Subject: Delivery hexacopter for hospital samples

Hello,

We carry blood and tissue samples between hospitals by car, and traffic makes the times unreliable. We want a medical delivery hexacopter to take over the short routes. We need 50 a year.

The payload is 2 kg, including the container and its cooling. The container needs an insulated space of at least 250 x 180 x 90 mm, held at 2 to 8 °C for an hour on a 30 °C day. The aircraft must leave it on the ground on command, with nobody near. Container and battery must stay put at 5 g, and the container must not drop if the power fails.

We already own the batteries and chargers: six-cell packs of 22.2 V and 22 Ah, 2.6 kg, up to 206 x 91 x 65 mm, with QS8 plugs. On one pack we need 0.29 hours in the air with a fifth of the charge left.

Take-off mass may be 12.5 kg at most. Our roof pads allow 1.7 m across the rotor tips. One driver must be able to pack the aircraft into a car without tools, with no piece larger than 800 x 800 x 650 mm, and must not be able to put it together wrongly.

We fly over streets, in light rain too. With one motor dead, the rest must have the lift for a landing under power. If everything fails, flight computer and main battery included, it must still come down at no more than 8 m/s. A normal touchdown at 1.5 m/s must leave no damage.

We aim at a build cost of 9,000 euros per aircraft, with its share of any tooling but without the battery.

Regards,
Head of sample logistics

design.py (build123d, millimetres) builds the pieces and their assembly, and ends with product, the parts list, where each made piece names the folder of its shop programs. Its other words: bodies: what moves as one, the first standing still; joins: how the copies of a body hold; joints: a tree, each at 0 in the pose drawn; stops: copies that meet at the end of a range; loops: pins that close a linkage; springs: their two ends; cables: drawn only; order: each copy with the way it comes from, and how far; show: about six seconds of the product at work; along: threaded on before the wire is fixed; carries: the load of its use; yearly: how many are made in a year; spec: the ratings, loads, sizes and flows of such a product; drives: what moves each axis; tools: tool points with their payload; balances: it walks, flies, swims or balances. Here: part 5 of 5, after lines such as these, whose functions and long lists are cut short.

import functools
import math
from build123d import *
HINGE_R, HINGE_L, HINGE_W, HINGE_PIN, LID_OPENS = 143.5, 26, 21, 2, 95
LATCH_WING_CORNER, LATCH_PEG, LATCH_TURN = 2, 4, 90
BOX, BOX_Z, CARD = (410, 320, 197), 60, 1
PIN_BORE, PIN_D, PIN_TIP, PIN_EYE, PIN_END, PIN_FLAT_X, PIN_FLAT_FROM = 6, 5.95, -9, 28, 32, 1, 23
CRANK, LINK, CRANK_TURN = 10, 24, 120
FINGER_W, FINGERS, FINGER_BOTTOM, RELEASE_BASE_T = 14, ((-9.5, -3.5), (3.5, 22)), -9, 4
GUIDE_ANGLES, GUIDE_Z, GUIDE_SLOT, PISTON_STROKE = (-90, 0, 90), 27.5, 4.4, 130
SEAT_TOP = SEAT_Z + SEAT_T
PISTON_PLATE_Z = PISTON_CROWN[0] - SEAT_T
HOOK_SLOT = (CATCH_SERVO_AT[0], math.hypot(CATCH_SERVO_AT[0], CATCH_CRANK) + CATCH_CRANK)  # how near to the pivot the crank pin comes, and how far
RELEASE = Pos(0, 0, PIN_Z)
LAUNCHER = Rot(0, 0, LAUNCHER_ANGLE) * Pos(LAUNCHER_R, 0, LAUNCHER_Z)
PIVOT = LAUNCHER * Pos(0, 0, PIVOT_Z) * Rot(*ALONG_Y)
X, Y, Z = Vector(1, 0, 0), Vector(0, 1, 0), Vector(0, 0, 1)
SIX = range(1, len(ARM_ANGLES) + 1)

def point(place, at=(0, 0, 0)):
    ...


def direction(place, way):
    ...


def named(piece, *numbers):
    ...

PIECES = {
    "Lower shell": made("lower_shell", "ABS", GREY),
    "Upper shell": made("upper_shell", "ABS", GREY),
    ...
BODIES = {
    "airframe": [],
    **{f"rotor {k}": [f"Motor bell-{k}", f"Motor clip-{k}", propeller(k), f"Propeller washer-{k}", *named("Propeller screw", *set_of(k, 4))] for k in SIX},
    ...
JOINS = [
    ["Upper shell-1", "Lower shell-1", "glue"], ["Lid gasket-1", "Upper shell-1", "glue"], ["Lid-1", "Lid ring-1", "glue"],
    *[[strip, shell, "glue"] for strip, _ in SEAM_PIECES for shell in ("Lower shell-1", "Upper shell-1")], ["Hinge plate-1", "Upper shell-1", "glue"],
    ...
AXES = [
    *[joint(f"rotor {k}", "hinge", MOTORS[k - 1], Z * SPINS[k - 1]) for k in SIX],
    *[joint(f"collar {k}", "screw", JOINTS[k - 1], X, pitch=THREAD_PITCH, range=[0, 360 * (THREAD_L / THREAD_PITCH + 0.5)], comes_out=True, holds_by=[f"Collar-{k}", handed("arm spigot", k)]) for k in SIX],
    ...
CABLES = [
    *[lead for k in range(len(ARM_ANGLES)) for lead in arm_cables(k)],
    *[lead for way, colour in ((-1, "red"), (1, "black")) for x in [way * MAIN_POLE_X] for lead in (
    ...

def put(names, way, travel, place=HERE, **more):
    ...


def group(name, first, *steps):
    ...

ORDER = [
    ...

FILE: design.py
    group("box", "Box-1", put("@packed liner", -Z, 200)),  # the box is packed through its open roof, which is then folded shut
    put("@box", -Z, 340, aside={"Release pin-1": [0, FINGERS[1][0] - PIN_TIP, 0]}),
    # The link and its screws go in with the servo, on the bench, and the servo draws the pin for the box
    *[put(names, X, 30, path=[[30, 0, 0], [0, 400, 0]]) for names in ("Release link-1", named("Shoulder screw", 1, 2))],
]


def rotors(turns):
    return {f"rotor {k}": 360 * turns for k in SIX}


product = {
    "name": "Medical delivery hexacopter",
    "yearly": 50,
    "pieces": PIECES,
    "bodies": BODIES,
    "joins": JOINS,
    "joints": AXES,
    "loops": [
        {"between": ["cargo link", "cargo pin"], "at": point(RELEASE, (PIN_FLAT_X, PIN_EYE, 0)), "axis": [1, 0, 0]},
        {"between": ["catch hook", "catch crank"], "type": "slot", "at": point(PIVOT, (HOOK_SLOT[0], 0, 0)), "axis": direction(PIVOT, Z), "along": direction(PIVOT, X)},
    ],
    "stops": [
        {"joint": "lid", "at": LID_OPENS, "between": ["Hinge lid leaf-1", "Hinge body leaf-1"]},
        *[{"joint": "latch", "at": at, "between": ["Latch-1", "Latch post-1"]} for at in (0, LATCH_TURN)],
        {"joint": "piston", "at": PISTON_STROKE, "between": ["Shoulder screw-5", "Cage-1"]},
    ],
    "springs": [{"copy": "Launcher spring-1", "from": ["airframe", point(LAUNCHER, (0, 0, SEAT_TOP))], "to": ["piston", point(LAUNCHER, (0, 0, PISTON_PLATE_Z))]}],
    "drives": [
        *[{"joint": f"rotor {k}", "by": [f"Motor stator-{k}", f"Motor bell-{k}"], "rated": 0.5, "peak": 0.9, "speed": 5800 * 6} for k in SIX],  # 39 N each; hover is 4,100 rpm and 0.45 N m
        {"joint": "cargo crank", "by": ["Cargo servo-1", "Cargo crank-1"], "rated": 0.6, "peak": 1.7, "speed": 330},
        {"joint": "catch crank", "by": ["Catch servo-1", "Catch crank-1"], "rated": 0.15, "peak": 0.5, "speed": 600},
    ],
    "tools": [{"on": "Release body-1", "at": point(RELEASE), "payload_kg": 2}],  # the packed box with its samples
    "balances": True,
    "cables": CABLES,
    "order": ORDER,
    "show": [
        {"move": rotors(1), "seconds": 1},
        {"move": rotors(5), "seconds": 2, "steady": True},
        {"move": {**rotors(7), "cargo crank": CRANK_TURN}, "seconds": 1, "steady": True},
        {"move": {**rotors(9), "box": BOX_Z}, "seconds": 1, "steady": True},
        {"move": {**rotors(12), "cargo crank": 0}, "seconds": 1.5, "steady": True},
    ],
    "carries": [{"on": ["Release pin-1"], "newtons": 100}],
    "spec": {"grams": 10500, "volts": 22.2, "watts": 1350, "run_hours": 0.29},  # the mass is an estimate, with the box packed but for its samples
}
